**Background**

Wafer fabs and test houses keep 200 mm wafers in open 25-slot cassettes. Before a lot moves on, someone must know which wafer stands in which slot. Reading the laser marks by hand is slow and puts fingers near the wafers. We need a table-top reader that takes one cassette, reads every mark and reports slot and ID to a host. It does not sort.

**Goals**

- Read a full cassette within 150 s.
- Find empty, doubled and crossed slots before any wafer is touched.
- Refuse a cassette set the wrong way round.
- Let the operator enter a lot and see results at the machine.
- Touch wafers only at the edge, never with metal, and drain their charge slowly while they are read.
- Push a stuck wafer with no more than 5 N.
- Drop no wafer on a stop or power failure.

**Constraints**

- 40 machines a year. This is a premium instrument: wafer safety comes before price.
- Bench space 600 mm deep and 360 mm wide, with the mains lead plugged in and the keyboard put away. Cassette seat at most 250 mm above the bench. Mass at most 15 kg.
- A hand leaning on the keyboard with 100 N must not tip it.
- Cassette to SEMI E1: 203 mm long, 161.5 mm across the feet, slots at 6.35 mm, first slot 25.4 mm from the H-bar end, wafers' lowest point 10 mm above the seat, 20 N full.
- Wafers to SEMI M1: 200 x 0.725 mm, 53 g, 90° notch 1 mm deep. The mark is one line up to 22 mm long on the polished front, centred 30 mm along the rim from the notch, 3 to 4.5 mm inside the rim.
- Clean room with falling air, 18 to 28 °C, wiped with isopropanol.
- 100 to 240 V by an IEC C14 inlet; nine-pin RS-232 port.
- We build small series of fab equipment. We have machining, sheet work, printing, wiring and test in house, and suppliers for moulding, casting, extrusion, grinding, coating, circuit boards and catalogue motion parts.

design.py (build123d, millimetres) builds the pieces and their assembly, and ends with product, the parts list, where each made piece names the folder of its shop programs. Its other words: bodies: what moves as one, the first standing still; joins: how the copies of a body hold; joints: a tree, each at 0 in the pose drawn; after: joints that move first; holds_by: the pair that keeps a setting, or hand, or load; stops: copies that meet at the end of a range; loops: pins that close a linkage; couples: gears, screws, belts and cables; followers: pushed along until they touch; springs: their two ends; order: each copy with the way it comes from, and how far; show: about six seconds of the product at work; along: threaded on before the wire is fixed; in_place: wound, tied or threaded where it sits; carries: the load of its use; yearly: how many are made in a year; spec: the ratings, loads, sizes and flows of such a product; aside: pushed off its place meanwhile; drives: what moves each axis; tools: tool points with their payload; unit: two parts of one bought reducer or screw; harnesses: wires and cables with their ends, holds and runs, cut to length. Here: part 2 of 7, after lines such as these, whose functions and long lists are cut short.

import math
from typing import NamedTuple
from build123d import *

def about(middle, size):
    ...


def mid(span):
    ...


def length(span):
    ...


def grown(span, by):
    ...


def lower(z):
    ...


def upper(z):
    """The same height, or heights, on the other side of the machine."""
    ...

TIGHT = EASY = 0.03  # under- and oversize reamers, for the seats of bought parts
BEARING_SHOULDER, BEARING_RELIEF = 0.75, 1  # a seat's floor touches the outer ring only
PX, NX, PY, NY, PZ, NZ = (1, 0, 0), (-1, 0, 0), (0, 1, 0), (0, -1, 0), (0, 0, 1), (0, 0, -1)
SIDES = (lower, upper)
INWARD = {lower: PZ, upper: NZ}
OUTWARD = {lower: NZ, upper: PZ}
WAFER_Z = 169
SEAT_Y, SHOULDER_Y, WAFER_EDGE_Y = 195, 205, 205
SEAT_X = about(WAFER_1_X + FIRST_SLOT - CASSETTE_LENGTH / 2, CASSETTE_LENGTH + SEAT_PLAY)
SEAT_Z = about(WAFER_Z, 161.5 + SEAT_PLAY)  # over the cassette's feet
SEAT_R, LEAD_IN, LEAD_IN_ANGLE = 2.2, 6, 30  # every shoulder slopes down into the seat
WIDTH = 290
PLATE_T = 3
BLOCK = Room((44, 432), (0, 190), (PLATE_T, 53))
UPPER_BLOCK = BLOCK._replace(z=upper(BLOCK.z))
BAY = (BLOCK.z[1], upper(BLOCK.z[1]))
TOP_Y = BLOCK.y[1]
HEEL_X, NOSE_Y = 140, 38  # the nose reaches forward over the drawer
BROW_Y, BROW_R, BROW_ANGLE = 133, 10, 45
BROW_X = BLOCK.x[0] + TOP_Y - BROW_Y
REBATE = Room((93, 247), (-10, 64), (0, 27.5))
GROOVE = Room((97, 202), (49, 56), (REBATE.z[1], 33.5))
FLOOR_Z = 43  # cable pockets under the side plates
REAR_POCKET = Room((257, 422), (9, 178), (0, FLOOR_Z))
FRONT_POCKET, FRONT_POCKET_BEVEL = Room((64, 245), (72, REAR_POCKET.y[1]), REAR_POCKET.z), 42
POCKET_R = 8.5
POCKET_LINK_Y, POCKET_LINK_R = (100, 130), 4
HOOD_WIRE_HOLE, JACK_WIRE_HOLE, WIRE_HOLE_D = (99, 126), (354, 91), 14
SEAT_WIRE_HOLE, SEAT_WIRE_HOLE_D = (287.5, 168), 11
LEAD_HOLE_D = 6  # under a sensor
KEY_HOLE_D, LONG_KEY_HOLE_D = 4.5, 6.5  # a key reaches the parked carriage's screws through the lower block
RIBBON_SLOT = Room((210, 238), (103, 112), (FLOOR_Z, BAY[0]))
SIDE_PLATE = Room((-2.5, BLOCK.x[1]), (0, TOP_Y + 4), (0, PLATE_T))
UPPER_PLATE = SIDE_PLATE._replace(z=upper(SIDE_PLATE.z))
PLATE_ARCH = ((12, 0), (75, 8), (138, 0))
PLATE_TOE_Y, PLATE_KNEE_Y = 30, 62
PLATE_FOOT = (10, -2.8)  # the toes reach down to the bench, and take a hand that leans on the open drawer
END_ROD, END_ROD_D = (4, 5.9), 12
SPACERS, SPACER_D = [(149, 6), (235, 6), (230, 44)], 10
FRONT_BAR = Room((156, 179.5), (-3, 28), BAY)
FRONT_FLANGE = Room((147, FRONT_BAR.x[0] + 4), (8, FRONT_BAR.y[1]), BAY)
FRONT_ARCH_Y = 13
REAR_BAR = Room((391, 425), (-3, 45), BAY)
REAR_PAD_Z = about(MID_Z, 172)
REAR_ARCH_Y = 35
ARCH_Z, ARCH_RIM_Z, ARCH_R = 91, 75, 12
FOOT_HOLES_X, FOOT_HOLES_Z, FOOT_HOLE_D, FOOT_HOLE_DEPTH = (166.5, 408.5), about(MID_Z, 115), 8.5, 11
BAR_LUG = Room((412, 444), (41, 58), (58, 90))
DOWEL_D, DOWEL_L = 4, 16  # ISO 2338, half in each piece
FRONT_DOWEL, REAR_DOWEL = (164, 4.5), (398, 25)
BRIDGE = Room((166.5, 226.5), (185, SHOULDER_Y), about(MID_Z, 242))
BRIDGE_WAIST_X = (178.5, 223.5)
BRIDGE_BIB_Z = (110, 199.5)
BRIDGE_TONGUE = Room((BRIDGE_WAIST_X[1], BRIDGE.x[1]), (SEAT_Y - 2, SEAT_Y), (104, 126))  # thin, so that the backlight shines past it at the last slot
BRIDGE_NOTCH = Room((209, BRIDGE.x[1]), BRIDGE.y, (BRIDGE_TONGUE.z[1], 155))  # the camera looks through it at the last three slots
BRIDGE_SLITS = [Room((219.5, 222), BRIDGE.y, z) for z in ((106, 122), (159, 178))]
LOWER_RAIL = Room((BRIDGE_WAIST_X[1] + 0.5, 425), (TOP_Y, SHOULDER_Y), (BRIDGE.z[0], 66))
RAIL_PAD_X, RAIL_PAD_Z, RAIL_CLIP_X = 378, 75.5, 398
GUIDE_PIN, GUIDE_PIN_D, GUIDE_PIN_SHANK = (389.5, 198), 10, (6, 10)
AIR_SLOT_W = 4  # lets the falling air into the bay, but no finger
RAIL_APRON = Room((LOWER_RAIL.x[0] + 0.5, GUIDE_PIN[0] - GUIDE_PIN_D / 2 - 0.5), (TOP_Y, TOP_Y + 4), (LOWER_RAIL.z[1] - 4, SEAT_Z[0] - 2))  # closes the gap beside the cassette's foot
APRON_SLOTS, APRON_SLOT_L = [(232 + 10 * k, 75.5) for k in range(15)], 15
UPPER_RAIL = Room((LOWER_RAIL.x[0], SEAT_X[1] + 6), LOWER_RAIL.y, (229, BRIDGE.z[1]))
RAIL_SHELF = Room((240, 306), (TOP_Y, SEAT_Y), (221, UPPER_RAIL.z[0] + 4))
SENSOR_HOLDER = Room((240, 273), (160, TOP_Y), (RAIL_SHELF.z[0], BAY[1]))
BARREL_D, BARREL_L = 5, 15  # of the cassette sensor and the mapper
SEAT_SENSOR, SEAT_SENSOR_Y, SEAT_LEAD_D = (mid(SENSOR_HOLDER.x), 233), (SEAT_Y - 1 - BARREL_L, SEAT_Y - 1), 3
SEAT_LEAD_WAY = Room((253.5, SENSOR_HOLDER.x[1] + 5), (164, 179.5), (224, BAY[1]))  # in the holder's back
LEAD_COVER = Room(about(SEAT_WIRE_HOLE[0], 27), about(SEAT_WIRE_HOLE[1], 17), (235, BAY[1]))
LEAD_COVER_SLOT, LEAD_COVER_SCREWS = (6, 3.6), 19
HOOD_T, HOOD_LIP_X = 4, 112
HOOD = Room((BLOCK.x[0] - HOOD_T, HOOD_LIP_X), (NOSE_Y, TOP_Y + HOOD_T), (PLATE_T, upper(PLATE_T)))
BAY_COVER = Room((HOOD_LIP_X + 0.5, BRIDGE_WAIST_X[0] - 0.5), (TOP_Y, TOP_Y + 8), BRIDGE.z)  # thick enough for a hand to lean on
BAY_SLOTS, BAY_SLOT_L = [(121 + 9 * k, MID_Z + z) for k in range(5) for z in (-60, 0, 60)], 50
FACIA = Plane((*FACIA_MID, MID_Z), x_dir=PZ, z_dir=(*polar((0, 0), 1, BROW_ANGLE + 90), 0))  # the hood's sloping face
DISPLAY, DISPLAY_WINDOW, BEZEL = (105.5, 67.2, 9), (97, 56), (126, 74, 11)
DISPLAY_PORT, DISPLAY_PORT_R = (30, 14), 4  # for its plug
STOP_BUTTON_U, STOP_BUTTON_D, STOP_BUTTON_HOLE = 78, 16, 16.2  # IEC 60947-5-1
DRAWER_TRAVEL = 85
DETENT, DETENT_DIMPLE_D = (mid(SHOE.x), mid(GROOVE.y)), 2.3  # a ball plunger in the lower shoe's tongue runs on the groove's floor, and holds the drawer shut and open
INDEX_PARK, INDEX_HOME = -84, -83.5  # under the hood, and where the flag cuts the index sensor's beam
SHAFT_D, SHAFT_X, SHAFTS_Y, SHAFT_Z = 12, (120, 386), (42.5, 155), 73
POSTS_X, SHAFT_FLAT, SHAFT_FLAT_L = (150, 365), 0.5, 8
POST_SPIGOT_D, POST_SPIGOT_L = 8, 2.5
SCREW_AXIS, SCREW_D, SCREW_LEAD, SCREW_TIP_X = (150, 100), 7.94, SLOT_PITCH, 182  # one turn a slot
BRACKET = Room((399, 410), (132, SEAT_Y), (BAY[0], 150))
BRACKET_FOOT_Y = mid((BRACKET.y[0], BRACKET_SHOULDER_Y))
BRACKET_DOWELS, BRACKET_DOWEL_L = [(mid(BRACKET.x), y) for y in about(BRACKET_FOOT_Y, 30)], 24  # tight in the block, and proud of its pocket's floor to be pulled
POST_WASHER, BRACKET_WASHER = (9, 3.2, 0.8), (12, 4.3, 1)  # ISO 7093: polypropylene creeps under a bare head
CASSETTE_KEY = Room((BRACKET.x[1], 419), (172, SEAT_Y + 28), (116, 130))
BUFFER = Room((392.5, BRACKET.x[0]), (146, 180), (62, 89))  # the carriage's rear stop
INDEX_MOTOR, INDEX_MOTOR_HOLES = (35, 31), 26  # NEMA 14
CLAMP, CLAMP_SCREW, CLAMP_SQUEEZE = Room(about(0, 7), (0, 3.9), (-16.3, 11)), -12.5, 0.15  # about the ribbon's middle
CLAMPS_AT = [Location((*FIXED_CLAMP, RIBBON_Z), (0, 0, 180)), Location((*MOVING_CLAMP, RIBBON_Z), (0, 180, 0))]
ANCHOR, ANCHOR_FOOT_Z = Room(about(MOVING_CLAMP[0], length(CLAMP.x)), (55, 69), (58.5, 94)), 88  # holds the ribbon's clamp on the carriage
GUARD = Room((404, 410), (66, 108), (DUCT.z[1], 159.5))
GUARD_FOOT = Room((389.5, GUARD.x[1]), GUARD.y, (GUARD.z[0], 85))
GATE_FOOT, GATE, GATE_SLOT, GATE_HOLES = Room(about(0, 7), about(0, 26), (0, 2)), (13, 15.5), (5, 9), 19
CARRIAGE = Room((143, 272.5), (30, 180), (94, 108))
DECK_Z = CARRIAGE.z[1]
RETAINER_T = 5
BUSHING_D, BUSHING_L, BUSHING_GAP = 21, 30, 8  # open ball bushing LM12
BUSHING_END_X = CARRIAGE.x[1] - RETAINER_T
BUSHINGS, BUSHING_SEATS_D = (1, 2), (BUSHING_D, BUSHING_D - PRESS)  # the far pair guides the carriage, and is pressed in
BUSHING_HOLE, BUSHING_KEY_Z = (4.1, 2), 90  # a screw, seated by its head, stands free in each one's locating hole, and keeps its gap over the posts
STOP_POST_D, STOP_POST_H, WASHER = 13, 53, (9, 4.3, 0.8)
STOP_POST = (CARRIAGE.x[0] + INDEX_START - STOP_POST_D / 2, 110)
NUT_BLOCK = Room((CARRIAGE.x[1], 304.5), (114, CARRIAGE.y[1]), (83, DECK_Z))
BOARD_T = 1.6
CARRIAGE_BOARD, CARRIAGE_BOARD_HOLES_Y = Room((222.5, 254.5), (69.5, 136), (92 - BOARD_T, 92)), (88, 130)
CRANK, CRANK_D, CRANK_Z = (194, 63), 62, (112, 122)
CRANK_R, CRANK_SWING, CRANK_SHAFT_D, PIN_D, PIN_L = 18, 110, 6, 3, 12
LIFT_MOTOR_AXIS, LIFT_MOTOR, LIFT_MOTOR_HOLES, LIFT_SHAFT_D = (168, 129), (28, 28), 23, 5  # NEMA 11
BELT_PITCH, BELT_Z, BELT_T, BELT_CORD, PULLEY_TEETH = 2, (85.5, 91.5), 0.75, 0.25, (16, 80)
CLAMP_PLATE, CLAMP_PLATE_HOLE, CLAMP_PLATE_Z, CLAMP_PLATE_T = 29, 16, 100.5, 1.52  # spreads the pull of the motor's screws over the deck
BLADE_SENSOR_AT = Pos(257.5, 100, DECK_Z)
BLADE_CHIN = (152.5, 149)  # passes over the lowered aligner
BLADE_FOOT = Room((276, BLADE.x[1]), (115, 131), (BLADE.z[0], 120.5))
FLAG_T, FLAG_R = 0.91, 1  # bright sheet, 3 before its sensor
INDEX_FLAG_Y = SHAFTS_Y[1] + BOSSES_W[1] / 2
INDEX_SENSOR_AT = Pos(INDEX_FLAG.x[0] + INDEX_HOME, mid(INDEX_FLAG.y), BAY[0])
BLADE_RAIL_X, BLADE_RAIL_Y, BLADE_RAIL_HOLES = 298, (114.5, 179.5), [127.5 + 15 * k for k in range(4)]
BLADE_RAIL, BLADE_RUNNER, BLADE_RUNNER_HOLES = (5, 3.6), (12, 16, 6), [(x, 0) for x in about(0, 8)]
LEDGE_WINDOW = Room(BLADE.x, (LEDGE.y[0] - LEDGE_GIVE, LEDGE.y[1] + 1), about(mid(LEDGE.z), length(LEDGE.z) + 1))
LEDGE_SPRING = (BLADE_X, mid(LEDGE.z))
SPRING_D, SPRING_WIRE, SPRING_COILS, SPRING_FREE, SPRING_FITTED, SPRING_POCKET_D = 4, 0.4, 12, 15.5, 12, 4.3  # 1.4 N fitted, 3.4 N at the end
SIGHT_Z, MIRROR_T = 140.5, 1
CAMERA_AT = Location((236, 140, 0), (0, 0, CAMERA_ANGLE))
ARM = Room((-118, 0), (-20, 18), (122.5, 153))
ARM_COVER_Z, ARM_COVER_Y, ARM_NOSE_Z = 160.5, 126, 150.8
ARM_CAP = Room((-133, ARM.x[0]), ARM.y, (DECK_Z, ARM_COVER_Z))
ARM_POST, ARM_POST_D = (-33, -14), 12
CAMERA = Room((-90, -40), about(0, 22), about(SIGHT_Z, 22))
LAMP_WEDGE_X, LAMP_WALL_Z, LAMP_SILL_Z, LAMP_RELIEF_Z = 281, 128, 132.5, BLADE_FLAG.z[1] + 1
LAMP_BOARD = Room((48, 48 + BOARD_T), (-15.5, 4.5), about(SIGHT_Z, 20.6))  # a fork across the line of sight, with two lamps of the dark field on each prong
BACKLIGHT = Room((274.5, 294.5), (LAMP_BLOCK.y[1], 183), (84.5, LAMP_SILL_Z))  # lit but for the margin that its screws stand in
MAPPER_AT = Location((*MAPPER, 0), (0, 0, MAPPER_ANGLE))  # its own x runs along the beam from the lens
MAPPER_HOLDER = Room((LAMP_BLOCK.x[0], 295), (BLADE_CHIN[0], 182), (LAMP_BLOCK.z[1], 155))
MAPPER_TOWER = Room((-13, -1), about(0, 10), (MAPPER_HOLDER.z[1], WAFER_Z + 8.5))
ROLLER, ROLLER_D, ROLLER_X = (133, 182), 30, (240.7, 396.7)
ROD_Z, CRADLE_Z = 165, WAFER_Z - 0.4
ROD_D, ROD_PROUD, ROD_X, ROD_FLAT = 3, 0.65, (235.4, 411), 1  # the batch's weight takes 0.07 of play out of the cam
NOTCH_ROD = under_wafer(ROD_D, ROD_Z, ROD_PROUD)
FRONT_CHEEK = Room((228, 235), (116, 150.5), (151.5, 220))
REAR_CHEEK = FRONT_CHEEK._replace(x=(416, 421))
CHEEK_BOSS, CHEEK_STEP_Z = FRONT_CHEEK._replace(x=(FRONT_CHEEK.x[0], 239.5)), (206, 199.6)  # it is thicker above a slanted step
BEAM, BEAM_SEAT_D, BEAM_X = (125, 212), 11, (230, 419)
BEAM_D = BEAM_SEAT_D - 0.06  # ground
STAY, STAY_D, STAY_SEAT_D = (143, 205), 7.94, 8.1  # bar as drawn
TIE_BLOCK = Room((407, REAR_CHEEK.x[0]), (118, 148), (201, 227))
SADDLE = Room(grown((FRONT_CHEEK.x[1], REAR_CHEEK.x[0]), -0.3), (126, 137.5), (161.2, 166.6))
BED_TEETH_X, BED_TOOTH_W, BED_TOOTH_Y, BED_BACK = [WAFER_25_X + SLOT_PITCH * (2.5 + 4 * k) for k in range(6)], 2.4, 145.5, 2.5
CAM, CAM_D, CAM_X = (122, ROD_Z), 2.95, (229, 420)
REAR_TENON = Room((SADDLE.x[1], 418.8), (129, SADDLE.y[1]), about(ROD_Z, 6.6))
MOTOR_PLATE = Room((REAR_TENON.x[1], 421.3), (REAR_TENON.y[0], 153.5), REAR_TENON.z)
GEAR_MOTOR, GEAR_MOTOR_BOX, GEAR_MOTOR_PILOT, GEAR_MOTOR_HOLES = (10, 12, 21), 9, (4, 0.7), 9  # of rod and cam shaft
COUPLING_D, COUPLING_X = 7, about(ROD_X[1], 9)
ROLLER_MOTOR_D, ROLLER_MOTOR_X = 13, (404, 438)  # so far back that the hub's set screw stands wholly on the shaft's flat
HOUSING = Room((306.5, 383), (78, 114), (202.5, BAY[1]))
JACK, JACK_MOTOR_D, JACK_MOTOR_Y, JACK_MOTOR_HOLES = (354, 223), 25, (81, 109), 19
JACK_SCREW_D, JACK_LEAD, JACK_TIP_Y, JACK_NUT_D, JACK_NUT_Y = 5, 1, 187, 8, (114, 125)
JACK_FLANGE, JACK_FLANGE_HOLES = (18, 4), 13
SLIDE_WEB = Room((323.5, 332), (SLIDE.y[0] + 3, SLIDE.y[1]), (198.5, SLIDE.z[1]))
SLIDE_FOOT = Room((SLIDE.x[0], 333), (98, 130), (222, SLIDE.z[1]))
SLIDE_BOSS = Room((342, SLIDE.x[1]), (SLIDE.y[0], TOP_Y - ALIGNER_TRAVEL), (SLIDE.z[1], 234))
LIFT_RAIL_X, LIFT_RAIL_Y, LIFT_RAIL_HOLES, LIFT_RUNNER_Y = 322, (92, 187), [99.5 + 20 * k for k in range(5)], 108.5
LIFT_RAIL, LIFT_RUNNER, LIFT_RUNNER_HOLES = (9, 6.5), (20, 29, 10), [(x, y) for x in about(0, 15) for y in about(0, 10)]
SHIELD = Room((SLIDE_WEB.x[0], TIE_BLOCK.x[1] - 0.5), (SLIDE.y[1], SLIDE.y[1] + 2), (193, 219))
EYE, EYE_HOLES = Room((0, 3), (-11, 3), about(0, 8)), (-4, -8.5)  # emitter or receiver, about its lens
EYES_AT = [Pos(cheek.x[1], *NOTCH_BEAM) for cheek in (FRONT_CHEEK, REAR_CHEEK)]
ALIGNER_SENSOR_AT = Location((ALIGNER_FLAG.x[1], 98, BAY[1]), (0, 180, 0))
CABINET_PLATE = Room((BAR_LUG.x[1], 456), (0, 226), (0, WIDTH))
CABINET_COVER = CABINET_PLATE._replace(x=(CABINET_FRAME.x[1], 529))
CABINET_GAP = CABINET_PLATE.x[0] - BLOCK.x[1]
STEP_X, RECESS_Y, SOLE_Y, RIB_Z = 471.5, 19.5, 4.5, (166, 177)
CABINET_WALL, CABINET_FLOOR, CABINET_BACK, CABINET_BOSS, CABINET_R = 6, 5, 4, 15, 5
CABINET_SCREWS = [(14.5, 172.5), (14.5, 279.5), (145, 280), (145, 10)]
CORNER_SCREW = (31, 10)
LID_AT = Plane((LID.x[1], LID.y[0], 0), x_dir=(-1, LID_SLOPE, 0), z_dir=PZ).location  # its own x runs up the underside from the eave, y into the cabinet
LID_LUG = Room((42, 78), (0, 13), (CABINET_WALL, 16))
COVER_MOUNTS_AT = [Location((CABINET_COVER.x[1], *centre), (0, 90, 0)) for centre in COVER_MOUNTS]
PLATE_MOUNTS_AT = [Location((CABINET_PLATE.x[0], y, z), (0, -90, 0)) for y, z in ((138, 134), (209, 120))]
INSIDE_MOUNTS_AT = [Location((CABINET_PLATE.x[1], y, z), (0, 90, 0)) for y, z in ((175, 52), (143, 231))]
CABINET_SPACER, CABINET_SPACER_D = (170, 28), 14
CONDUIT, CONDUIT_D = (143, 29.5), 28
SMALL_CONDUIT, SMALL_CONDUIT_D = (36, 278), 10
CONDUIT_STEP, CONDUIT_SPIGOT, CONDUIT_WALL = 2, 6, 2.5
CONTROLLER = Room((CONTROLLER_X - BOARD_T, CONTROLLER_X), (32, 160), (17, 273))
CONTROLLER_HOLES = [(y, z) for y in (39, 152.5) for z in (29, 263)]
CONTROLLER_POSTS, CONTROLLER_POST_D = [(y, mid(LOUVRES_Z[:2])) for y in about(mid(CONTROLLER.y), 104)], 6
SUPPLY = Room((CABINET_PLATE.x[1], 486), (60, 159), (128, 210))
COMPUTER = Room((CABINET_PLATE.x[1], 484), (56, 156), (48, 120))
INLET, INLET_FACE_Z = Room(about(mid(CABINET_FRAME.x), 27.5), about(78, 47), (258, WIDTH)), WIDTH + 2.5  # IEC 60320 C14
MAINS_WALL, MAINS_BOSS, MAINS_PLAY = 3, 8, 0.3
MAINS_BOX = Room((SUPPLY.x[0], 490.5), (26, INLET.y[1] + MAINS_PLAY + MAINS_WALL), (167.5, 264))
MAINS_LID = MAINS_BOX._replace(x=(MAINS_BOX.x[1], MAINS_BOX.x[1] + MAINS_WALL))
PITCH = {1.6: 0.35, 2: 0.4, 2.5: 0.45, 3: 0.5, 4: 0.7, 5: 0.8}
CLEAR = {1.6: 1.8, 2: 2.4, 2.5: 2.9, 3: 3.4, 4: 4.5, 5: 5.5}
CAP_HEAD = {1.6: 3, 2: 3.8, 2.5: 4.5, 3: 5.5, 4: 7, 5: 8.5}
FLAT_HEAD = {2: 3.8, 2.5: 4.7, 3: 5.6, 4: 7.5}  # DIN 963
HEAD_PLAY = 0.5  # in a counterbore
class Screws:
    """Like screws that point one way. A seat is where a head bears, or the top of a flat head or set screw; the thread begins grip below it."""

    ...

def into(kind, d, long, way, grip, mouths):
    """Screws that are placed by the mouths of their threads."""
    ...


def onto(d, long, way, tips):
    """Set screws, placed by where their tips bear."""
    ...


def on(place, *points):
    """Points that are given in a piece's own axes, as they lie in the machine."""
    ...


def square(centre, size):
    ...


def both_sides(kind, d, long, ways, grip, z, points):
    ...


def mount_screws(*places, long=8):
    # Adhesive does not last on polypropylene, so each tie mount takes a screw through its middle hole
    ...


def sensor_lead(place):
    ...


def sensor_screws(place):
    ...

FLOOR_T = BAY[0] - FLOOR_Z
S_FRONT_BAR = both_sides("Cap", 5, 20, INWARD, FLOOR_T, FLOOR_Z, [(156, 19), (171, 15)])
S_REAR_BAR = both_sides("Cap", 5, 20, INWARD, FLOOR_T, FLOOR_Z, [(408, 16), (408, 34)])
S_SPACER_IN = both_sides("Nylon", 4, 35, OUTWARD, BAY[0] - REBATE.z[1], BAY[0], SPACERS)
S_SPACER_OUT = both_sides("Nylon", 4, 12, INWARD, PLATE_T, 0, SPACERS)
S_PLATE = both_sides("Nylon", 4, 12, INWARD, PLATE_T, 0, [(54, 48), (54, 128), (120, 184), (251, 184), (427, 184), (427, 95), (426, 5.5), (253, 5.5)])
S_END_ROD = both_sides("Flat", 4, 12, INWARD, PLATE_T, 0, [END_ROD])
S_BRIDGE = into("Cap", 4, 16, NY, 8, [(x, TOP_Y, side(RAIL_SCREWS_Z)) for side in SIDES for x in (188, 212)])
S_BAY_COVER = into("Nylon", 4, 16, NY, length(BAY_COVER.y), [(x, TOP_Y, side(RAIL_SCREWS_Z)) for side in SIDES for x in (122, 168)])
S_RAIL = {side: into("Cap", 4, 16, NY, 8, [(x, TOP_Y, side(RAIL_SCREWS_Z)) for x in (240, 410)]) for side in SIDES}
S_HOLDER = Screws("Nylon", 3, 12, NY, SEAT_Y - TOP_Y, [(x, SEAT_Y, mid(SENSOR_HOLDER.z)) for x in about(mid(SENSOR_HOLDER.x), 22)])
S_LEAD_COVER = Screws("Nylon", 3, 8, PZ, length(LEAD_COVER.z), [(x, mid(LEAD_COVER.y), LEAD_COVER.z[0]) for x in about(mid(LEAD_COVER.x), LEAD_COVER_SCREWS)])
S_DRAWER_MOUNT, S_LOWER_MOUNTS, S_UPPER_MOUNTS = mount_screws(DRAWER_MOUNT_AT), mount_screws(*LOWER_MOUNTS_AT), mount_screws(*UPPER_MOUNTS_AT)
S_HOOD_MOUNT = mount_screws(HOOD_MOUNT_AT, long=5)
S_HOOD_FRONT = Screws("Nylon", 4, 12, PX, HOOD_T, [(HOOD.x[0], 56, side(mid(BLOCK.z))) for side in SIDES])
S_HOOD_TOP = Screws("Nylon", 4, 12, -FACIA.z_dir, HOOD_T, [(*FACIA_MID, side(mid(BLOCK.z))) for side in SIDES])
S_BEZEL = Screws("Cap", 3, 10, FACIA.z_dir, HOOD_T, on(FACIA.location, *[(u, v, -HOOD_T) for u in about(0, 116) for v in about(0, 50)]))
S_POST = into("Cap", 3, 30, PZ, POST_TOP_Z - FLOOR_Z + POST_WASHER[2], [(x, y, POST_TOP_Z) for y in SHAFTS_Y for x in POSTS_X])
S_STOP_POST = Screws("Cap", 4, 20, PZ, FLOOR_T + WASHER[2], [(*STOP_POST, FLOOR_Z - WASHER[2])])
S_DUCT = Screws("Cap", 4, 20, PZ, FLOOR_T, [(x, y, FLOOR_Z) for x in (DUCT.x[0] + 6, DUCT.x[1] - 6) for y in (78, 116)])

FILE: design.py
S_GUARD = Screws("Nylon", 3, 12, NZ, length(GUARD_FOOT.z), [(397, y, GUARD_FOOT.z[1]) for y in about(mid(GUARD.y), 24)])
S_BRACKET = into("Cap", 4, 20, PZ, FLOOR_T + BRACKET_WASHER[2], [(mid(BRACKET.x), y, BAY[0]) for y in about(BRACKET_FOOT_Y, 13)])
S_CASSETTE_KEY = into("Cap", 3, 10, NX, 4.5, [(BRACKET.x[1], y, mid(CASSETTE_KEY.z)) for y in (178, 189)])
S_INDEX_MOTOR = into("Cap", 3, 10, PX, 6.5, [(BRACKET.x[1], y, z) for y, z in square(SCREW_AXIS, INDEX_MOTOR_HOLES)])
S_BUFFER = Screws("Nylon", 3, 12, PX, length(BUFFER.x), [(BUFFER.x[0], y, 70) for y in (151, 164)])
S_FIXED_CLAMP, S_MOVING_CLAMP = [Screws("Flat", 3, long, -Plane(place).y_dir, CLAMP.y[1], on(place, (0, CLAMP.y[1], CLAMP_SCREW))) for place, long in zip(CLAMPS_AT, (12, 8))]
S_ANCHOR = into("Cap", 3, 16, NZ, 10.5, [(mid(ANCHOR.x), 64.5, CARRIAGE.z[0])])
S_INDEX_SENSOR = into("Cap", 3, 8, NZ, GATE_FOOT.z[1], on(INDEX_SENSOR_AT, *[(0, y) for y in about(0, GATE_HOLES)]))
S_INDEX_FLAG = into("Cap", 2, 6, NY, FLAG_T, [(x, INDEX_FLAG_Y, 83) for x in (207.5, 216.5)])

S_RETAINER = Screws("Flat", 3, 12, NX, RETAINER_T, [(CARRIAGE.x[1], y, 88.5) for shaft in SHAFTS_Y for y in about(shaft, 15)])
S_SEAT_SENSOR = onto(3, 8, PZ, [(SEAT_SENSOR[0], mid((SEAT_SENSOR_Y[0], TOP_Y)), SEAT_SENSOR[1] - BARREL_D / 2)])
S_BUSHING = Screws("Nylon set", 4, 2, PY, 0, [(252, CARRIAGE.y[0], SHAFT_Z)])
S_FAR_BUSHINGS = Screws("Cap", 4, 8, NZ, 0, [(BUSHING_END_X - (k + 0.5) * BUSHING_L, SHAFTS_Y[1], BUSHING_KEY_Z) for k in range(BUSHINGS[1])])
S_NUT_BLOCK = into("Cap", 3, 30, NX, 24, [(NUT_BLOCK.x[0], y, 99) for y in about(SCREW_AXIS[0], 30)])
S_LIFT_MOTOR = into("Cap", 2.5, 10, PZ, DECK_Z - CLAMP_PLATE_Z, [(x, y, DECK_Z) for x, y in square(LIFT_MOTOR_AXIS, LIFT_MOTOR_HOLES)])
CRANK_FLAT = CRANK_SHAFT_D / 2 - SHAFT_FLAT
S_CRANK = onto(4, 8, NY, [(CRANK[0], CRANK[1] + CRANK_FLAT, mid(CRANK_Z))])
S_LARGE_PULLEY = onto(3, 8, NY, [(CRANK[0], CRANK[1] + CRANK_FLAT, mid(BELT_Z))])
S_SMALL_PULLEY = onto(3, 4, NY, [(LIFT_MOTOR_AXIS[0], LIFT_MOTOR_AXIS[1] + LIFT_SHAFT_D / 2 - SHAFT_FLAT, 96.5)])
S_BLADE_SENSOR = sensor_screws(BLADE_SENSOR_AT)
S_CARRIAGE_BOARD = Screws("Cap", 2.5, 10, PZ, BOARD_T, [(x, y, CARRIAGE_BOARD.z[0]) for x in about(mid(CARRIAGE_BOARD.x), 24) for y in CARRIAGE_BOARD_HOLES_Y])
S_BLADE_RAIL = into("Flat", 2, 8, NZ, 3.5, [(BLADE_RAIL_X, y, DECK_Z) for y in BLADE_RAIL_HOLES])
S_BLADE = Screws("Flat", 2, 8, NZ, length(BLADE_FOOT.z), [(BLADE_RAIL_X + x, mid(BLADE_FOOT.y) + y, BLADE_FOOT.z[1]) for x, y in BLADE_RUNNER_HOLES])
S_BLADE_FLAG = into("Cap", 1.6, 4, PX, FLAG_T, [(BLADE_FOOT.x[0], y, mid(BLADE_FOOT.z)) for y in (124.9, 128.4)])
S_LEDGE = Screws("Flat", 2, 20, PY, LEDGE_WINDOW.y[0] + SPRING_FITTED - BLADE_CHIN[0], [(LEDGE_SPRING[0], BLADE_CHIN[0], LEDGE_SPRING[1])])
S_CAP_FOOT = into("Cap", 4, 20, PZ, 9.5, on(CAMERA_AT, (mid(ARM_CAP.x), -10, DECK_Z)))
S_ARM_POST = into("Cap", 4, 35, PZ, S_CAP_FOOT.grip + ARM.z[0] - DECK_Z, on(CAMERA_AT, (*ARM_POST, ARM.z[0])))
S_ARM_CAP = into("Cap", 3, 16, Plane(CAMERA_AT).x_dir, 9, on(CAMERA_AT, (ARM.x[0], -15.8, 136), (ARM.x[0], 12, 126)))
S_ARM_COVER = Screws("Nylon", 3, 16, NZ, ARM_COVER_Z - ARM.z[1], on(CAMERA_AT, *[(u, v, ARM_COVER_Z) for u, v in ((-104, -15.8), (-20, -15), (-70, 14.6))]))
S_CAMERA = Screws("Flat", 2, 10, PZ, CAMERA.z[0] - ARM.z[0], on(CAMERA_AT, *[(u, 0, ARM.z[0]) for u in about(mid(CAMERA.x), 30)]))
S_LAMP_BLOCK = into("Cap", 3, 16, PZ, 10, [(x, 175.5, DECK_Z) for x in (258, 268)])
S_LAMP_BOARD = Screws("Cap", 2, 6, -Plane(CAMERA_AT).x_dir, BOARD_T, on(CAMERA_AT, *[(LAMP_BOARD.x[1], -12.2, z) for z in (133.5, SIGHT_Z)]))
S_BACKLIGHT = Screws("Flat", 2, 8, NY, length(BACKLIGHT.y), [(x, BACKLIGHT.y[1], 125) for x in (278, 283)])
S_MAPPER_HOLDER = Screws("Flat", 2, 10, NZ, length(MAPPER_HOLDER.z), [(LAMP_WEDGE_X - 4, y, MAPPER_HOLDER.z[1]) for y in (156, 163)])
S_MAPPER = onto(3, 6, NZ, on(MAPPER_AT, (mid(MAPPER_TOWER.x), 0, WAFER_Z + BARREL_D / 2)))

S_LIFT_RAIL = into("Cap", 3, 10, PZ, 3, [(LIFT_RAIL_X, y, BAY[1]) for y in LIFT_RAIL_HOLES])
S_SLIDE = Screws("Cap", 3, 8, PZ, length(SLIDE_FOOT.z), [(LIFT_RAIL_X + x, LIFT_RUNNER_Y + y, SLIDE_FOOT.z[0]) for x, y in LIFT_RUNNER_HOLES])
S_HOUSING = Screws("Cap", 4, 20, NZ, FLOOR_T, [(x, y, upper(FLOOR_Z)) for x, y in ((320, 83.5), (375, 87), (375, 105))])
S_JACK_MOTOR = Screws("Nylon", 3, 6, PY, JACK_MOTOR_Y[0] - HOUSING.y[0], [(x, HOUSING.y[0], JACK[1]) for x in about(JACK[0], JACK_MOTOR_HOLES)])
S_JACK_NUT = into("Cap", 2, 20, NY, 16, [(x, JACK_NUT_Y[0], JACK[1]) for x in about(JACK[0], JACK_FLANGE_HOLES)])
S_BEAM_SLIDE = onto(3, 5, PY, [(x, BEAM[0] - BEAM_D / 2, BEAM[1]) for x in about(mid(SLIDE_BOSS.x), 17)])
S_BEAM_REAR = onto(3, 8, NZ, [(mid(TIE_BLOCK.x), BEAM[0], BEAM[1] + BEAM_D / 2)])
S_STAY_FRONT = Screws("Flat", 3, 20, PX, length(CHEEK_BOSS.x), [(FRONT_CHEEK.x[0], *STAY)])
S_STAY_REAR = Screws("Flat", 3, 20, NX, REAR_CHEEK.x[1] - TIE_BLOCK.x[0], [(REAR_CHEEK.x[1], *STAY)])
S_ROD_BED = into("Cap", 1.6, 6, NY, BED_BACK, [(264 + 38 * k, SADDLE.y[1], ROD_Z) for k in range(4)])
S_IDLER_ARM = into("Cap", 1.6, 6, PX, 2.8, [(SADDLE.x[0], y, ROD_Z) for y in (131.6, 136)])
S_MOTOR_PLATE = Screws("Cap", 2, 6, NX, length(MOTOR_PLATE.x), [(MOTOR_PLATE.x[1], y, ROD_Z) for y in about(mid(REAR_TENON.y), 4.2)])
S_ROD_MOTOR = into("Cap", 1.6, 4, PX, length(MOTOR_PLATE.x), [(MOTOR_PLATE.x[1], y, NOTCH_ROD[1]) for y in about(NOTCH_ROD[0], GEAR_MOTOR_HOLES)])
S_CAM_MOTOR = into("Cap", 1.6, 4, PX, S_ROD_MOTOR.grip, [(REAR_CHEEK.x[1], CAM[0], z) for z in about(CAM[1], GEAR_MOTOR_HOLES)])
S_COUPLING = onto(2, 2.5, NY, [(x, NOTCH_ROD[0] + ROD_FLAT, NOTCH_ROD[1]) for x in about(mid(COUPLING_X), 4.5)])
S_ROLLER = onto(3, 6, NY, [(399.2, ROLLER[0] + ROD_FLAT, ROLLER[1])])
S_ROLLER_MOTOR = onto(3, 8, NY, [(mid(REAR_CHEEK.x), ROLLER[0] + ROLLER_MOTOR_D / 2, ROLLER[1])])
S_SHIELD = Screws("Flat", 2, 8, NY, length(SHIELD.y), [(x, SHIELD.y[1], 214) for x in (mid(SLIDE_WEB.x), mid(TIE_BLOCK.x))])
S_EMITTER, S_RECEIVER = [Screws("Flat", 2, 8, NX, EYE.x[1], on(place, *[(EYE.x[1], y, 0) for y in EYE_HOLES])) for place in EYES_AT]
S_ALIGNER_SENSOR = sensor_screws(ALIGNER_SENSOR_AT)
S_ALIGNER_FLAG = into("Cap", 1.6, 4, PY, FLAG_T, [(x, TIE_BLOCK.y[0], 223) for x in about(mid(TIE_BLOCK.x), 4.6)])

S_CABINET_LUG = into("Cap", 5, 20, NX, 6.5, [(BAR_LUG.x[1], mid(BAR_LUG.y), side(mid(BAR_LUG.z))) for side in SIDES])
S_CABINET_SPACER = into("Cap", 5, 30, NX, 8 + CABINET_GAP, [(BLOCK.x[1], CABINET_SPACER[0], side(CABINET_SPACER[1])) for side in SIDES])
S_CABINET_FRAME = Screws("Nylon", 4, 25, PX, length(CABINET_PLATE.x), [(CABINET_PLATE.x[0], y, z) for y, z in [*CABINET_SCREWS, CORNER_SCREW]])
S_CABINET_COVER = Screws("Nylon", 4, 40, NX, length(CABINET_COVER.x), [(CABINET_COVER.x[1], y, z) for y, z in CABINET_SCREWS])
S_LID = both_sides("Nylon", 4, 16, INWARD, CABINET_WALL, 0, [p[:2] for p in on(LID_AT, *[(x, mid(LID_LUG.y)) for x in about(mid(LID_LUG.x), 22)])])
S_TIE_BAR = Screws("Nylon", 4, 16, PY, CABINET_FLOOR, [(488.7, SOLE_Y, z) for z in (186, 261.5, 270.5)])
S_STANDOFF = Screws("Dome", 3, 8, NX, CABINET_BACK, [(CABINET_COVER.x[1], y, z) for y, z in CONTROLLER_HOLES])
S_CONTROLLER = Screws("Cap", 3, 5, PX, BOARD_T, [(CONTROLLER.x[0], y, z) for y, z in CONTROLLER_HOLES])
S_CONTROLLER_POST = Screws("Cap", 3, 8, PX, BOARD_T, [(CONTROLLER.x[0], y, z) for y, z in CONTROLLER_POSTS])
S_SUPPLY = Screws("Flat", 3, 16, PX, length(CABINET_PLATE.x), [(CABINET_PLATE.x[0], y, mid(SUPPLY.z)) for y in about(mid(SUPPLY.y), 55)])
S_COMPUTER = Screws("Flat", 3, 16, PX, length(CABINET_PLATE.x), [(CABINET_PLATE.x[0], y, z) for y in about(mid(COMPUTER.y), 92) for z in about(mid(COMPUTER.z), 64)])
S_COVER_MOUNTS, S_PLATE_MOUNTS, S_INSIDE_MOUNTS = mount_screws(*COVER_MOUNTS_AT), mount_screws(*PLATE_MOUNTS_AT), mount_screws(*INSIDE_MOUNTS_AT)
S_MAINS_BOX = into("Nylon", 3, 8, NX, MAINS_WALL, [(MAINS_BOX.x[0], y, z) for y, z in ((45, 185), (45, 245), (90, 235))])
S_MAINS_LID = into("Flat", 3, 12, NX, length(MAINS_LID.x), [(MAINS_BOX.x[1], y, z) for y, z in ((30, 174), (30, 257), (95, 214.3))])
S_INLET = into("Flat", 3, 8, NZ, INLET_FACE_Z - WIDTH, [(mid(INLET.x), y, WIDTH) for y in about(mid(INLET.y), 58)])

# ---------------------------------------------------------------- features
CUT = Mode.SUBTRACT
DRILL_POINT = 118
PLANES = {"x": Plane.YZ, "y": Plane.XZ, "z": Plane.XY}  # outlines are (y, z), (x, z) and (x, y)
WAYS = {"x": Vector(PX), "y": Vector(PY), "z": Vector(PZ)}


def datum(place):
    """Features that are given in the machine's sizes are laid out from the piece's own origin."""
    return Locations(place.inverse())


def rect(a, b):
    return [(a[0], b[0]), (a[1], b[0]), (a[1], b[1]), (a[0], b[1])]


def start_plane(axis, at):
    return PLANES[axis].offset(at * PLANES[axis].z_dir.dot(WAYS[axis]))


def prism(axis, span, outline, r=0, edge=0, first_edge=0, mode=Mode.ADD):
    """Extrudes an outline. r rounds its corners, unless a corner has a radius of its own; edge rounds the rim at the span's end, first_edge at its start."""
    way = WAYS[axis] * math.copysign(1, span[1] - span[0])
    with BuildPart(mode=Mode.PRIVATE) as feature:
        with BuildSketch(start_plane(axis, span[0])) as sketch:
            Polygon(*[p[:2] for p in outline], align=None)
            for corner in outline:
                if radius := corner[2] if len(corner) > 2 else r:
                    fillet(sketch.vertices().sort_by_distance((*corner[:2], 0))[0], radius)
        extrude(amount=length(span), dir=way)
        for radius, end in ((edge, -1), (first_edge, 0)):
            if radius:
                fillet(feature.faces().sort_by(Axis((0, 0, 0), way))[end].edges(), radius)
    add(feature.part, mode=mode)


def block(x, y, z, axis="z", **rounding):
    span, a, b = {"x": (x, y, z), "y": (y, x, z), "z": (z, x, y)}[axis]
    prism(axis, span, rect(a, b), **rounding)


def drum(axis, span, d, *centres, mode=Mode.ADD):
    with BuildPart(mode=Mode.PRIVATE) as feature:
        with BuildSketch(start_plane(axis, min(span))), Locations(*centres):
            Circle(d / 2)
        extrude(amount=length(span), dir=WAYS[axis])
    add(feature.part, mode=mode)


def turned(*steps, start=0, broken=0.3):
    """Revolves (diameter, length) steps about z, with both ends chamfered."""
    points, z = [], start
    for d, long in steps:
        points += [(d / 2, z), (d / 2, z + long)]
        z += long
    first, last = points[0][0], points[-1][0]
    with BuildSketch(Plane.XZ, mode=Mode.PRIVATE) as profile:
        Polygon((0, start), (first - broken, start), (first, start + broken), *points[1:-1], (last, z - broken), (last - broken, z), (0, z), align=None)
    revolve(profile.sketch, Axis.Z)


def bore(d, span, centre=(0, 0)):
    drum("z", span, d, centre, mode=CUT)


def slots(axis, span, wide, travel, degrees, *centres):
    with BuildPart(mode=Mode.PRIVATE) as feature:
        with BuildSketch(start_plane(axis, min(span))), Locations(*centres):
            SlotCenterToCenter(travel, wide, degrees)
        extrude(amount=length(span), dir=WAYS[axis])
    add(feature.part, mode=CUT)


def holes(places, *profile):
    """Cuts a hole of this profile at each place. The profile is (diameter, depth) from the mouth down."""
    with BuildPart(mode=Mode.PRIVATE) as hole:
        with BuildSketch(Plane.XZ):
            Polygon(*dict.fromkeys((d / 2, -depth) for d, depth in ((0, profile[0][1]), *profile, (0, profile[-1][1]))), align=None)
        revolve(axis=Axis.Z)
    with Locations(*places):
        add(hole.part, mode=CUT)


def straight(d, top, bottom):
    return (d, top), (d, bottom)


def pointed(d, top, bottom):
    """What a twist drill takes out: the full diameter down to bottom, and its point."""
    return *straight(d, top, bottom), (0, bottom + d / 2 / math.tan(math.radians(DRILL_POINT / 2)))


def drilled(d, depth, way, *mouths):
    holes([Plane(mouth, z_dir=-Vector(way)).location for mouth in mouths], *pointed(d, 0, depth))


def bearing_seat(bearing, axis, mouth, way, centre, under=TIGHT):
    """way is 1 or -1: how the bearing goes in along the axis."""
    drum(axis, (mouth, mouth + way * bearing.wide), bearing.d - under, centre, mode=CUT)
    drum(axis, (mouth, mouth + way * (bearing.wide + BEARING_RELIEF)), bearing.d - 2 * BEARING_SHOULDER, centre, mode=CUT)


def dowel_holes(side, ways, *centres, under=0):
    drilled(DOWEL_D - under, DOWEL_L / 2 + 2, ways[side], *[(*centre, side(BAY[0])) for centre in centres])


def clearance(*sets, sink=0, past=0):
    """Clearance holes with their countersinks, or with counterbores that are sink deep."""
    for s in sets:
        counterbore = straight(CAP_HEAD[s.d] + HEAD_PLAY, -sink, 0) if sink else ()
        mouth = FLAT_HEAD[s.d] if s.kind in ("Flat", "Nylon") else CLEAR[s.d]
        holes(s.places, *counterbore, (mouth, 0), *straight(CLEAR[s.d], (mouth - CLEAR[s.d]) / 2, s.grip + past))


def tapped(*sets, through=0):
    """Threads that run 1.5 pitches past the screw's tip, on a core hole that is two pitches deeper; or right through a wall."""
    for s in sets:
        end = s.grip + through if through else s.long + 1.5 * PITCH[s.d]
        core = () if through else pointed(s.d - PITCH[s.d], end, end + 2 * PITCH[s.d])
        holes(s.places, *straight(s.d, s.grip, end), *core)


def set_screw_holes(s, above=3, access=0):
    """Threads from outside into a bore; a deep one is reached through a wider hole."""
    way_in = straight(CLEAR[s.d], -access, -above) if access else ()
    holes(s.places, *way_in, *straight(s.d, -above, s.long + 1))


def end_threads(screws, depth, *ends):
    """In a rod's lower end, and in its upper one if two are given."""
    for z, way in zip(ends, (1, -1)):
        bore(screws.d, (z, z + way * depth))
        drilled(screws.d - PITCH[screws.d], depth + 2 * PITCH[screws.d], (0, 0, way), (0, 0, z))


def along_x(x, centre):
    """Lays a turned piece along x; its own x then points along y."""
    return Plane((x, *centre), x_dir=PY, z_dir=PX).location


def along_y(y, centre):
    return Plane((centre[0], y, centre[1]), x_dir=PX, z_dir=PY).location


# ---------------------------------------------------------------- frame pieces
def side_block(side):
    """What both side blocks have."""
    (front, rear), (sole, top) = BLOCK.x, BLOCK.y
    prism("z", side(BLOCK.z), [(HEEL_X, sole), (rear, sole), (rear, top), (BROW_X, top, BROW_R), (front, BROW_Y, BROW_R), (front, NOSE_Y), (HEEL_X, NOSE_Y, 4.5)], r=3, edge=1.5)
    block(REBATE.x, REBATE.y, side(REBATE.z), r=6, edge=3, mode=CUT)
    block(GROOVE.x, GROOVE.y, side(GROOVE.z), r=3.2, mode=CUT)
    (nose, rib_front), (near, far), rib_rear = FRONT_POCKET.x, FRONT_POCKET.y, REAR_POCKET.x[0]
    near_rib, far_rib = ([(x, y, POCKET_LINK_R) for x in (rib_front, rib_rear)] for y in POCKET_LINK_Y)
    prism("z", side(REAR_POCKET.z), [(nose, near), (rib_front, near), *near_rib, *rect(REAR_POCKET.x, REAR_POCKET.y), *far_rib[::-1], (rib_front, far),
                                     (nose + FRONT_POCKET_BEVEL, far), (nose, far - FRONT_POCKET_BEVEL)], r=POCKET_R, mode=CUT)
    drilled(CONDUIT_D - CONDUIT_STEP, rear - REAR_POCKET.x[1] + 1, NX, (rear, CONDUIT[0], side(CONDUIT[1])))
    dowel_holes(side, OUTWARD, FRONT_DOWEL)
    bore(DOWEL_D, side((FLOOR_Z, BAY[0])), REAR_DOWEL)
    clearance(S_FRONT_BAR[side], S_REAR_BAR[side], sink=FLOOR_Z)
    clearance(S_SPACER_IN[side])
    tapped(S_PLATE[side], S_BRIDGE, S_BAY_COVER, S_RAIL[side], S_HOOD_FRONT, S_HOOD_TOP, S_CABINET_SPACER)

def make_lower_block():
    with BuildPart() as part, datum(BLOCK.at):
        side_block(lower)
        bore(LEAD_HOLE_D, RIBBON_SLOT.z, tuple(INDEX_SENSOR_AT.position)[:2])
        block(*RIBBON_SLOT, r=3.5, mode=CUT)
        drum("z", (FLOOR_Z, BAY[0]), DOWEL_D - TIGHT, *BRACKET_DOWELS, mode=CUT)
        drum("z", (BAY[0] - POST_SPIGOT_L - 1, BAY[0]), POST_SPIGOT_D, *[(x, y) for x in POSTS_X for y in SHAFTS_Y], mode=CUT)
        with Locations(*[(DETENT[0] - out, DETENT[1], GROOVE.z[1]) for out in (0, DRAWER_TRAVEL)]):
            Cone(DETENT_DIMPLE_D / 2, 0, DETENT_DIMPLE_D / 2, align=(Align.CENTER, Align.CENTER, Align.MIN), mode=CUT)
        bore(WASHER[0] + 1, (0, FLOOR_Z), STOP_POST)
        bore(POST_WASHER[0] + 0.5, (0, FLOOR_Z), (POSTS_X[0], SHAFTS_Y[0]))
        for d, z, sets in ((KEY_HOLE_D, RIBBON_SLOT.z, (S_LIFT_MOTOR, S_ARM_POST, S_LAMP_BLOCK)), (LONG_KEY_HOLE_D, BLOCK.z, (S_CAP_FOOT,))):
            drum("z", z, d, *[(place.position.X + INDEX_PARK, place.position.Y) for s in sets for place in s.places], mode=CUT)
        clearance(S_POST, S_STOP_POST, S_DUCT, S_BRACKET, sink=FLOOR_Z)
        tapped(S_INDEX_SENSOR, S_LOWER_MOUNTS)
    return part.part


def make_upper_block():
    with BuildPart() as part, datum(UPPER_BLOCK.at):
        side_block(upper)
        drum("z", upper(RIBBON_SLOT.z), WIRE_HOLE_D, HOOD_WIRE_HOLE, JACK_WIRE_HOLE, mode=CUT)
        bore(SEAT_WIRE_HOLE_D, upper(RIBBON_SLOT.z), SEAT_WIRE_HOLE)
        bore(LEAD_HOLE_D, upper(RIBBON_SLOT.z), sensor_lead(ALIGNER_SENSOR_AT)[:2])
        drum("x", (REAR_POCKET.x[1] - 1, BLOCK.x[1]), SMALL_CONDUIT_D - CONDUIT_STEP, SMALL_CONDUIT, mode=CUT)
        clearance(S_HOUSING)
        tapped(S_LIFT_RAIL, through=FLOOR_T)
        tapped(S_ALIGNER_SENSOR, S_LEAD_COVER, S_DRAWER_MOUNT, S_UPPER_MOUNTS)
    return part.part


def side_plate(side):
    (toe, rear), (sole, top) = SIDE_PLATE.x, SIDE_PLATE.y
    shift = HOOD_T * math.tan(math.radians(BROW_ANGLE / 2))  # the front follows the hood's outside
    prism("z", side(SIDE_PLATE.z), [(toe, PLATE_FOOT[1], 4), (*PLATE_FOOT, 3), PLATE_ARCH[0], (rear, sole, 3), (rear, TOP_Y, 3), (HOOD_LIP_X + 8, TOP_Y, 8), (HOOD_LIP_X, top), (BROW_X - shift, top, BROW_R + HOOD_T),
                                    (HOOD.x[0], BROW_Y + shift, BROW_R + HOOD_T), (HOOD.x[0], PLATE_KNEE_Y, 30), (toe, PLATE_TOE_Y, 12)])
    with BuildPart(mode=Mode.PRIVATE) as hollow:
        with BuildSketch(start_plane("z", min(side(SIDE_PLATE.z)))):
            with BuildLine():
                ThreePointArc(*PLATE_ARCH)
                Line(PLATE_ARCH[0], PLATE_ARCH[2])
            make_face()
        extrude(amount=PLATE_T, dir=PZ)
    add(hollow.part, mode=CUT)
    clearance(S_PLATE[side], S_SPACER_OUT[side], S_END_ROD[side])


def make_lower_plate():
    with BuildPart() as part, datum(SIDE_PLATE.at):
        side_plate(lower)
    return part.part


def make_upper_plate():
    with BuildPart() as part, datum(UPPER_PLATE.at):
        side_plate(upper)
    return part.part


def make_spacer():
    with BuildPart() as part:
        turned((SPACER_D, REBATE.z[1] - PLATE_T))
        bore(S_SPACER_OUT[lower].d, REBATE.z)
    return part.part


def make_end_rod():
    with BuildPart() as part:
        turned((END_ROD_D, length(HOOD.z)))
        end_threads(S_END_ROD[lower], 11, 0, length(HOOD.z))
    return part.part


def arch(x, top, floor):
    """The hollow in a foot bar's top."""
    half = [(top + 20, ARCH_RIM_Z - 14, 0), (top, ARCH_RIM_Z - 14, 0), (top, ARCH_RIM_Z), (floor, ARCH_Z)]
    prism("x", x, half + [(p[0], upper(p[1]), *p[2:]) for p in half[::-1]], r=ARCH_R, mode=CUT)


def foot_holes(bar, x):
    drilled(FOOT_HOLE_D, FOOT_HOLE_DEPTH, PY, *[(x, bar.y[0], z) for z in FOOT_HOLES_Z])


def make_front_bar():
    with BuildPart() as part, datum(FRONT_BAR.at):
        block(*FRONT_BAR, axis="y", r=3, first_edge=2)
        block(*FRONT_FLANGE)
        arch((FRONT_FLANGE.x[0], FRONT_BAR.x[1]), FRONT_BAR.y[1], FRONT_ARCH_Y)
        foot_holes(FRONT_BAR, FOOT_HOLES_X[0])
        for side in SIDES:
            dowel_holes(side, INWARD, FRONT_DOWEL, under=TIGHT)
        tapped(*S_FRONT_BAR.values())
    return part.part


def make_rear_bar():
    with BuildPart() as part, datum(REAR_BAR.at):
        block(REAR_BAR.x, (0, REAR_BAR.y[1]), REAR_BAR.z)
        arch(REAR_BAR.x, REAR_BAR.y[1], REAR_ARCH_Y)
        top, (outer, inner) = BAR_LUG.y[1], BAR_LUG.z
        half = [(0, BAY[0], 0), (REAR_BAR.y[1], BAY[0], 0), (REAR_BAR.y[1], outer, 4.2), (top, outer, 2), (top, inner, 2), (REAR_ARCH_Y, inner, 4.2)]
        prism("x", (BAR_LUG.x[0], REAR_BAR.x[1]), half + [(y, upper(z), r) for y, z, r in half[::-1]])
        block(REAR_BAR.x, (REAR_BAR.y[0], 0), REAR_PAD_Z, axis="y", r=3, first_edge=2)
        for side in SIDES:
            block(BAR_LUG.x, BAR_LUG.y, side(BAR_LUG.z), axis="x", r=2)
            dowel_holes(side, INWARD, REAR_DOWEL, under=TIGHT)
        foot_holes(REAR_BAR, FOOT_HOLES_X[1])
        tapped(*S_REAR_BAR.values(), S_CABINET_LUG)
    return part.part


def cassette_seat():
    """The nest for the cassette's feet, with its lead-in."""
    block(SEAT_X, (SEAT_Y, SHOULDER_Y), SEAT_Z, axis="y", r=SEAT_R, mode=CUT)
    with BuildPart(mode=Mode.PRIVATE) as funnel:
        with BuildSketch(Plane((mid(SEAT_X), SHOULDER_Y - LEAD_IN, WAFER_Z), x_dir=PX, z_dir=PY)):
            RectangleRounded(length(SEAT_X), length(SEAT_Z), SEAT_R)
        extrude(amount=LEAD_IN, taper=-LEAD_IN_ANGLE)
    add(funnel.part, mode=CUT)


def make_bridge():
    """Ties the blocks together at the top, and seats the cassette's closed end."""
    with BuildPart() as part, datum(BRIDGE.at):
        (front, rear), (bib_low, bib_high), tongue_low, (notch, tip), (notch_low, notch_high) = BRIDGE_WAIST_X, BRIDGE_BIB_Z, BRIDGE_TONGUE.z[0], BRIDGE_NOTCH.x, BRIDGE_NOTCH.z
        prism("y", BRIDGE.y, [(front, BRIDGE.z[0]), (rear, BRIDGE.z[0]), (rear, tongue_low, 2.9), (tip, tongue_low, 0), (tip, notch_low), (notch, notch_low, 4), (notch, notch_high, 4), (rear, notch_high),
                              (rear, BRIDGE.z[1]), (front, BRIDGE.z[1]), (front, bib_high, 4), (BRIDGE.x[0], bib_high), (BRIDGE.x[0], bib_low), (front, bib_low, 4)], r=1.5)
        for side in SIDES:
            block(BRIDGE.x, (BRIDGE.y[0], TOP_Y), side((0, BAY[0])), mode=CUT)
        block(BRIDGE_TONGUE.x, (BRIDGE.y[0], BRIDGE_TONGUE.y[0]), BAY, mode=CUT)
        cassette_seat()
        for slit in BRIDGE_SLITS:
            block(*slit, axis="y", r=1.2, mode=CUT)
        clearance(S_BRIDGE, sink=7)
    return part.part


def make_lower_rail():
    with BuildPart() as part, datum(LOWER_RAIL.at):
        (front, rear), (outer, inner) = LOWER_RAIL.x, LOWER_RAIL.z
        prism("y", LOWER_RAIL.y, [(front, outer), (rear, outer), (rear, SEAT_Z[0]), (RAIL_CLIP_X, SEAT_Z[0]), (RAIL_CLIP_X, RAIL_PAD_Z), (RAIL_PAD_X, RAIL_PAD_Z),
                                  (RAIL_PAD_X, inner), (front, inner)], r=3.2, edge=1.5)
        block(*RAIL_APRON, axis="y", r=1.5)
        slots("y", RAIL_APRON.y, AIR_SLOT_W, APRON_SLOT_L - AIR_SLOT_W, 90, *APRON_SLOTS)
        cassette_seat()
        drilled(GUIDE_PIN_SHANK[0], GUIDE_PIN_SHANK[1] + 2, NZ, (*GUIDE_PIN, RAIL_PAD_Z))
        clearance(S_RAIL[lower], sink=7)
    return part.part


def make_guide_pin():
    with BuildPart() as part:
        turned((GUIDE_PIN_SHANK[0] + 0.08, GUIDE_PIN_SHANK[1]), (GUIDE_PIN_D, SEAT_Z[0] - RAIL_PAD_Z), start=-GUIDE_PIN_SHANK[1], broken=0.8)
    return part.part


def make_upper_rail():
    with BuildPart() as part, datum(UPPER_RAIL.at):
        (front, rear), (inner, outer), (first, last), lip = UPPER_RAIL.x, UPPER_RAIL.z, RAIL_SHELF.x, RAIL_SHELF.z[0]
        prism("y", UPPER_RAIL.y, [(front, outer), (front, inner), (first, inner, 4.2), (first, lip), (last, lip), (last, inner, 4.2), (rear, inner), (rear, outer)], r=3, edge=1.5)
        cassette_seat()
        drum("y", RAIL_SHELF.y, BARREL_D + 0.5, SEAT_SENSOR, mode=CUT)
        clearance(S_RAIL[upper], sink=7)
        clearance(S_HOLDER)
    return part.part


def make_sensor_holder():
    with BuildPart() as part, datum(SENSOR_HOLDER.at):
        block(*SENSOR_HOLDER, axis="y", r=1.5)
        drum("y", SEAT_SENSOR_Y, BARREL_D + 0.1, SEAT_SENSOR, mode=CUT)
        block(*SEAT_LEAD_WAY, r=2.2, mode=CUT)
        tapped(S_HOLDER)
        set_screw_holes(S_SEAT_SENSOR)
    return part.part


def make_lead_cover():
    """Shuts the hole that the cassette sensor's lead passes."""
    with BuildPart() as part, datum(LEAD_COVER.at):
        block(*LEAD_COVER, r=2)
        block(*map(about, SEAT_WIRE_HOLE, LEAD_COVER_SLOT), LEAD_COVER.z, r=1.7, mode=CUT)
        clearance(S_LEAD_COVER)
    return part.part


def make_hood():
    with BuildPart() as part, datum(HOOD.at):
        shift = HOOD_T * math.tan(math.radians(BROW_ANGLE / 2))
        prism("z", HOOD.z, [(BLOCK.x[0], NOSE_Y), (BLOCK.x[0], BROW_Y, BROW_R), (BROW_X, TOP_Y, BROW_R), (HOOD_LIP_X, TOP_Y), (HOOD_LIP_X, HOOD.y[1]),
                            (BROW_X - shift, HOOD.y[1], BROW_R + HOOD_T), (HOOD.x[0], BROW_Y + shift, BROW_R + HOOD_T), (HOOD.x[0], NOSE_Y)])
        with Locations(FACIA):
            block(about(0, DISPLAY_PORT[0]), about(0, DISPLAY_PORT[1]), (-HOOD_T, 0), r=DISPLAY_PORT_R, mode=CUT)
            bore(STOP_BUTTON_HOLE, (-HOOD_T, 0), (STOP_BUTTON_U, 0))
        clearance(S_HOOD_FRONT, S_HOOD_TOP, S_BEZEL)
        tapped(S_HOOD_MOUNT, through=HOOD_T)
    return part.part


def make_bay_cover():
    """Keeps hands out of the bay between hood and bridge."""
    with BuildPart() as part, datum(BAY_COVER.at):
        (front, rear), (outer, far), (low, high), notch = BAY_COVER.x, BAY_COVER.z, grown(BRIDGE_BIB_Z, 0.5), BRIDGE.x[0] - 0.5
        prism("y", BAY_COVER.y, [(front, outer), (rear, outer), (rear, low, 4), (notch, low, 2), (notch, high, 2), (rear, high, 4), (rear, far), (front, far)], r=3, edge=1)
        slots("y", BAY_COVER.y, AIR_SLOT_W, BAY_SLOT_L - AIR_SLOT_W, 90, *BAY_SLOTS)
        clearance(S_BAY_COVER)
    return part.part


def make_bezel():
    with BuildPart() as part:
        block(about(0, BEZEL[0]), about(0, BEZEL[1]), (0, BEZEL[2]), r=5, edge=2)
        block(about(0, DISPLAY[0] + 0.2), about(0, DISPLAY[1] + 0.2), (0, DISPLAY[2]), r=2, mode=CUT)
        block(about(0, DISPLAY_WINDOW[0]), about(0, DISPLAY_WINDOW[1]), (0, BEZEL[2]), r=2, mode=CUT)
        with datum(FACIA.location):
            tapped(S_BEZEL)
    return part.part
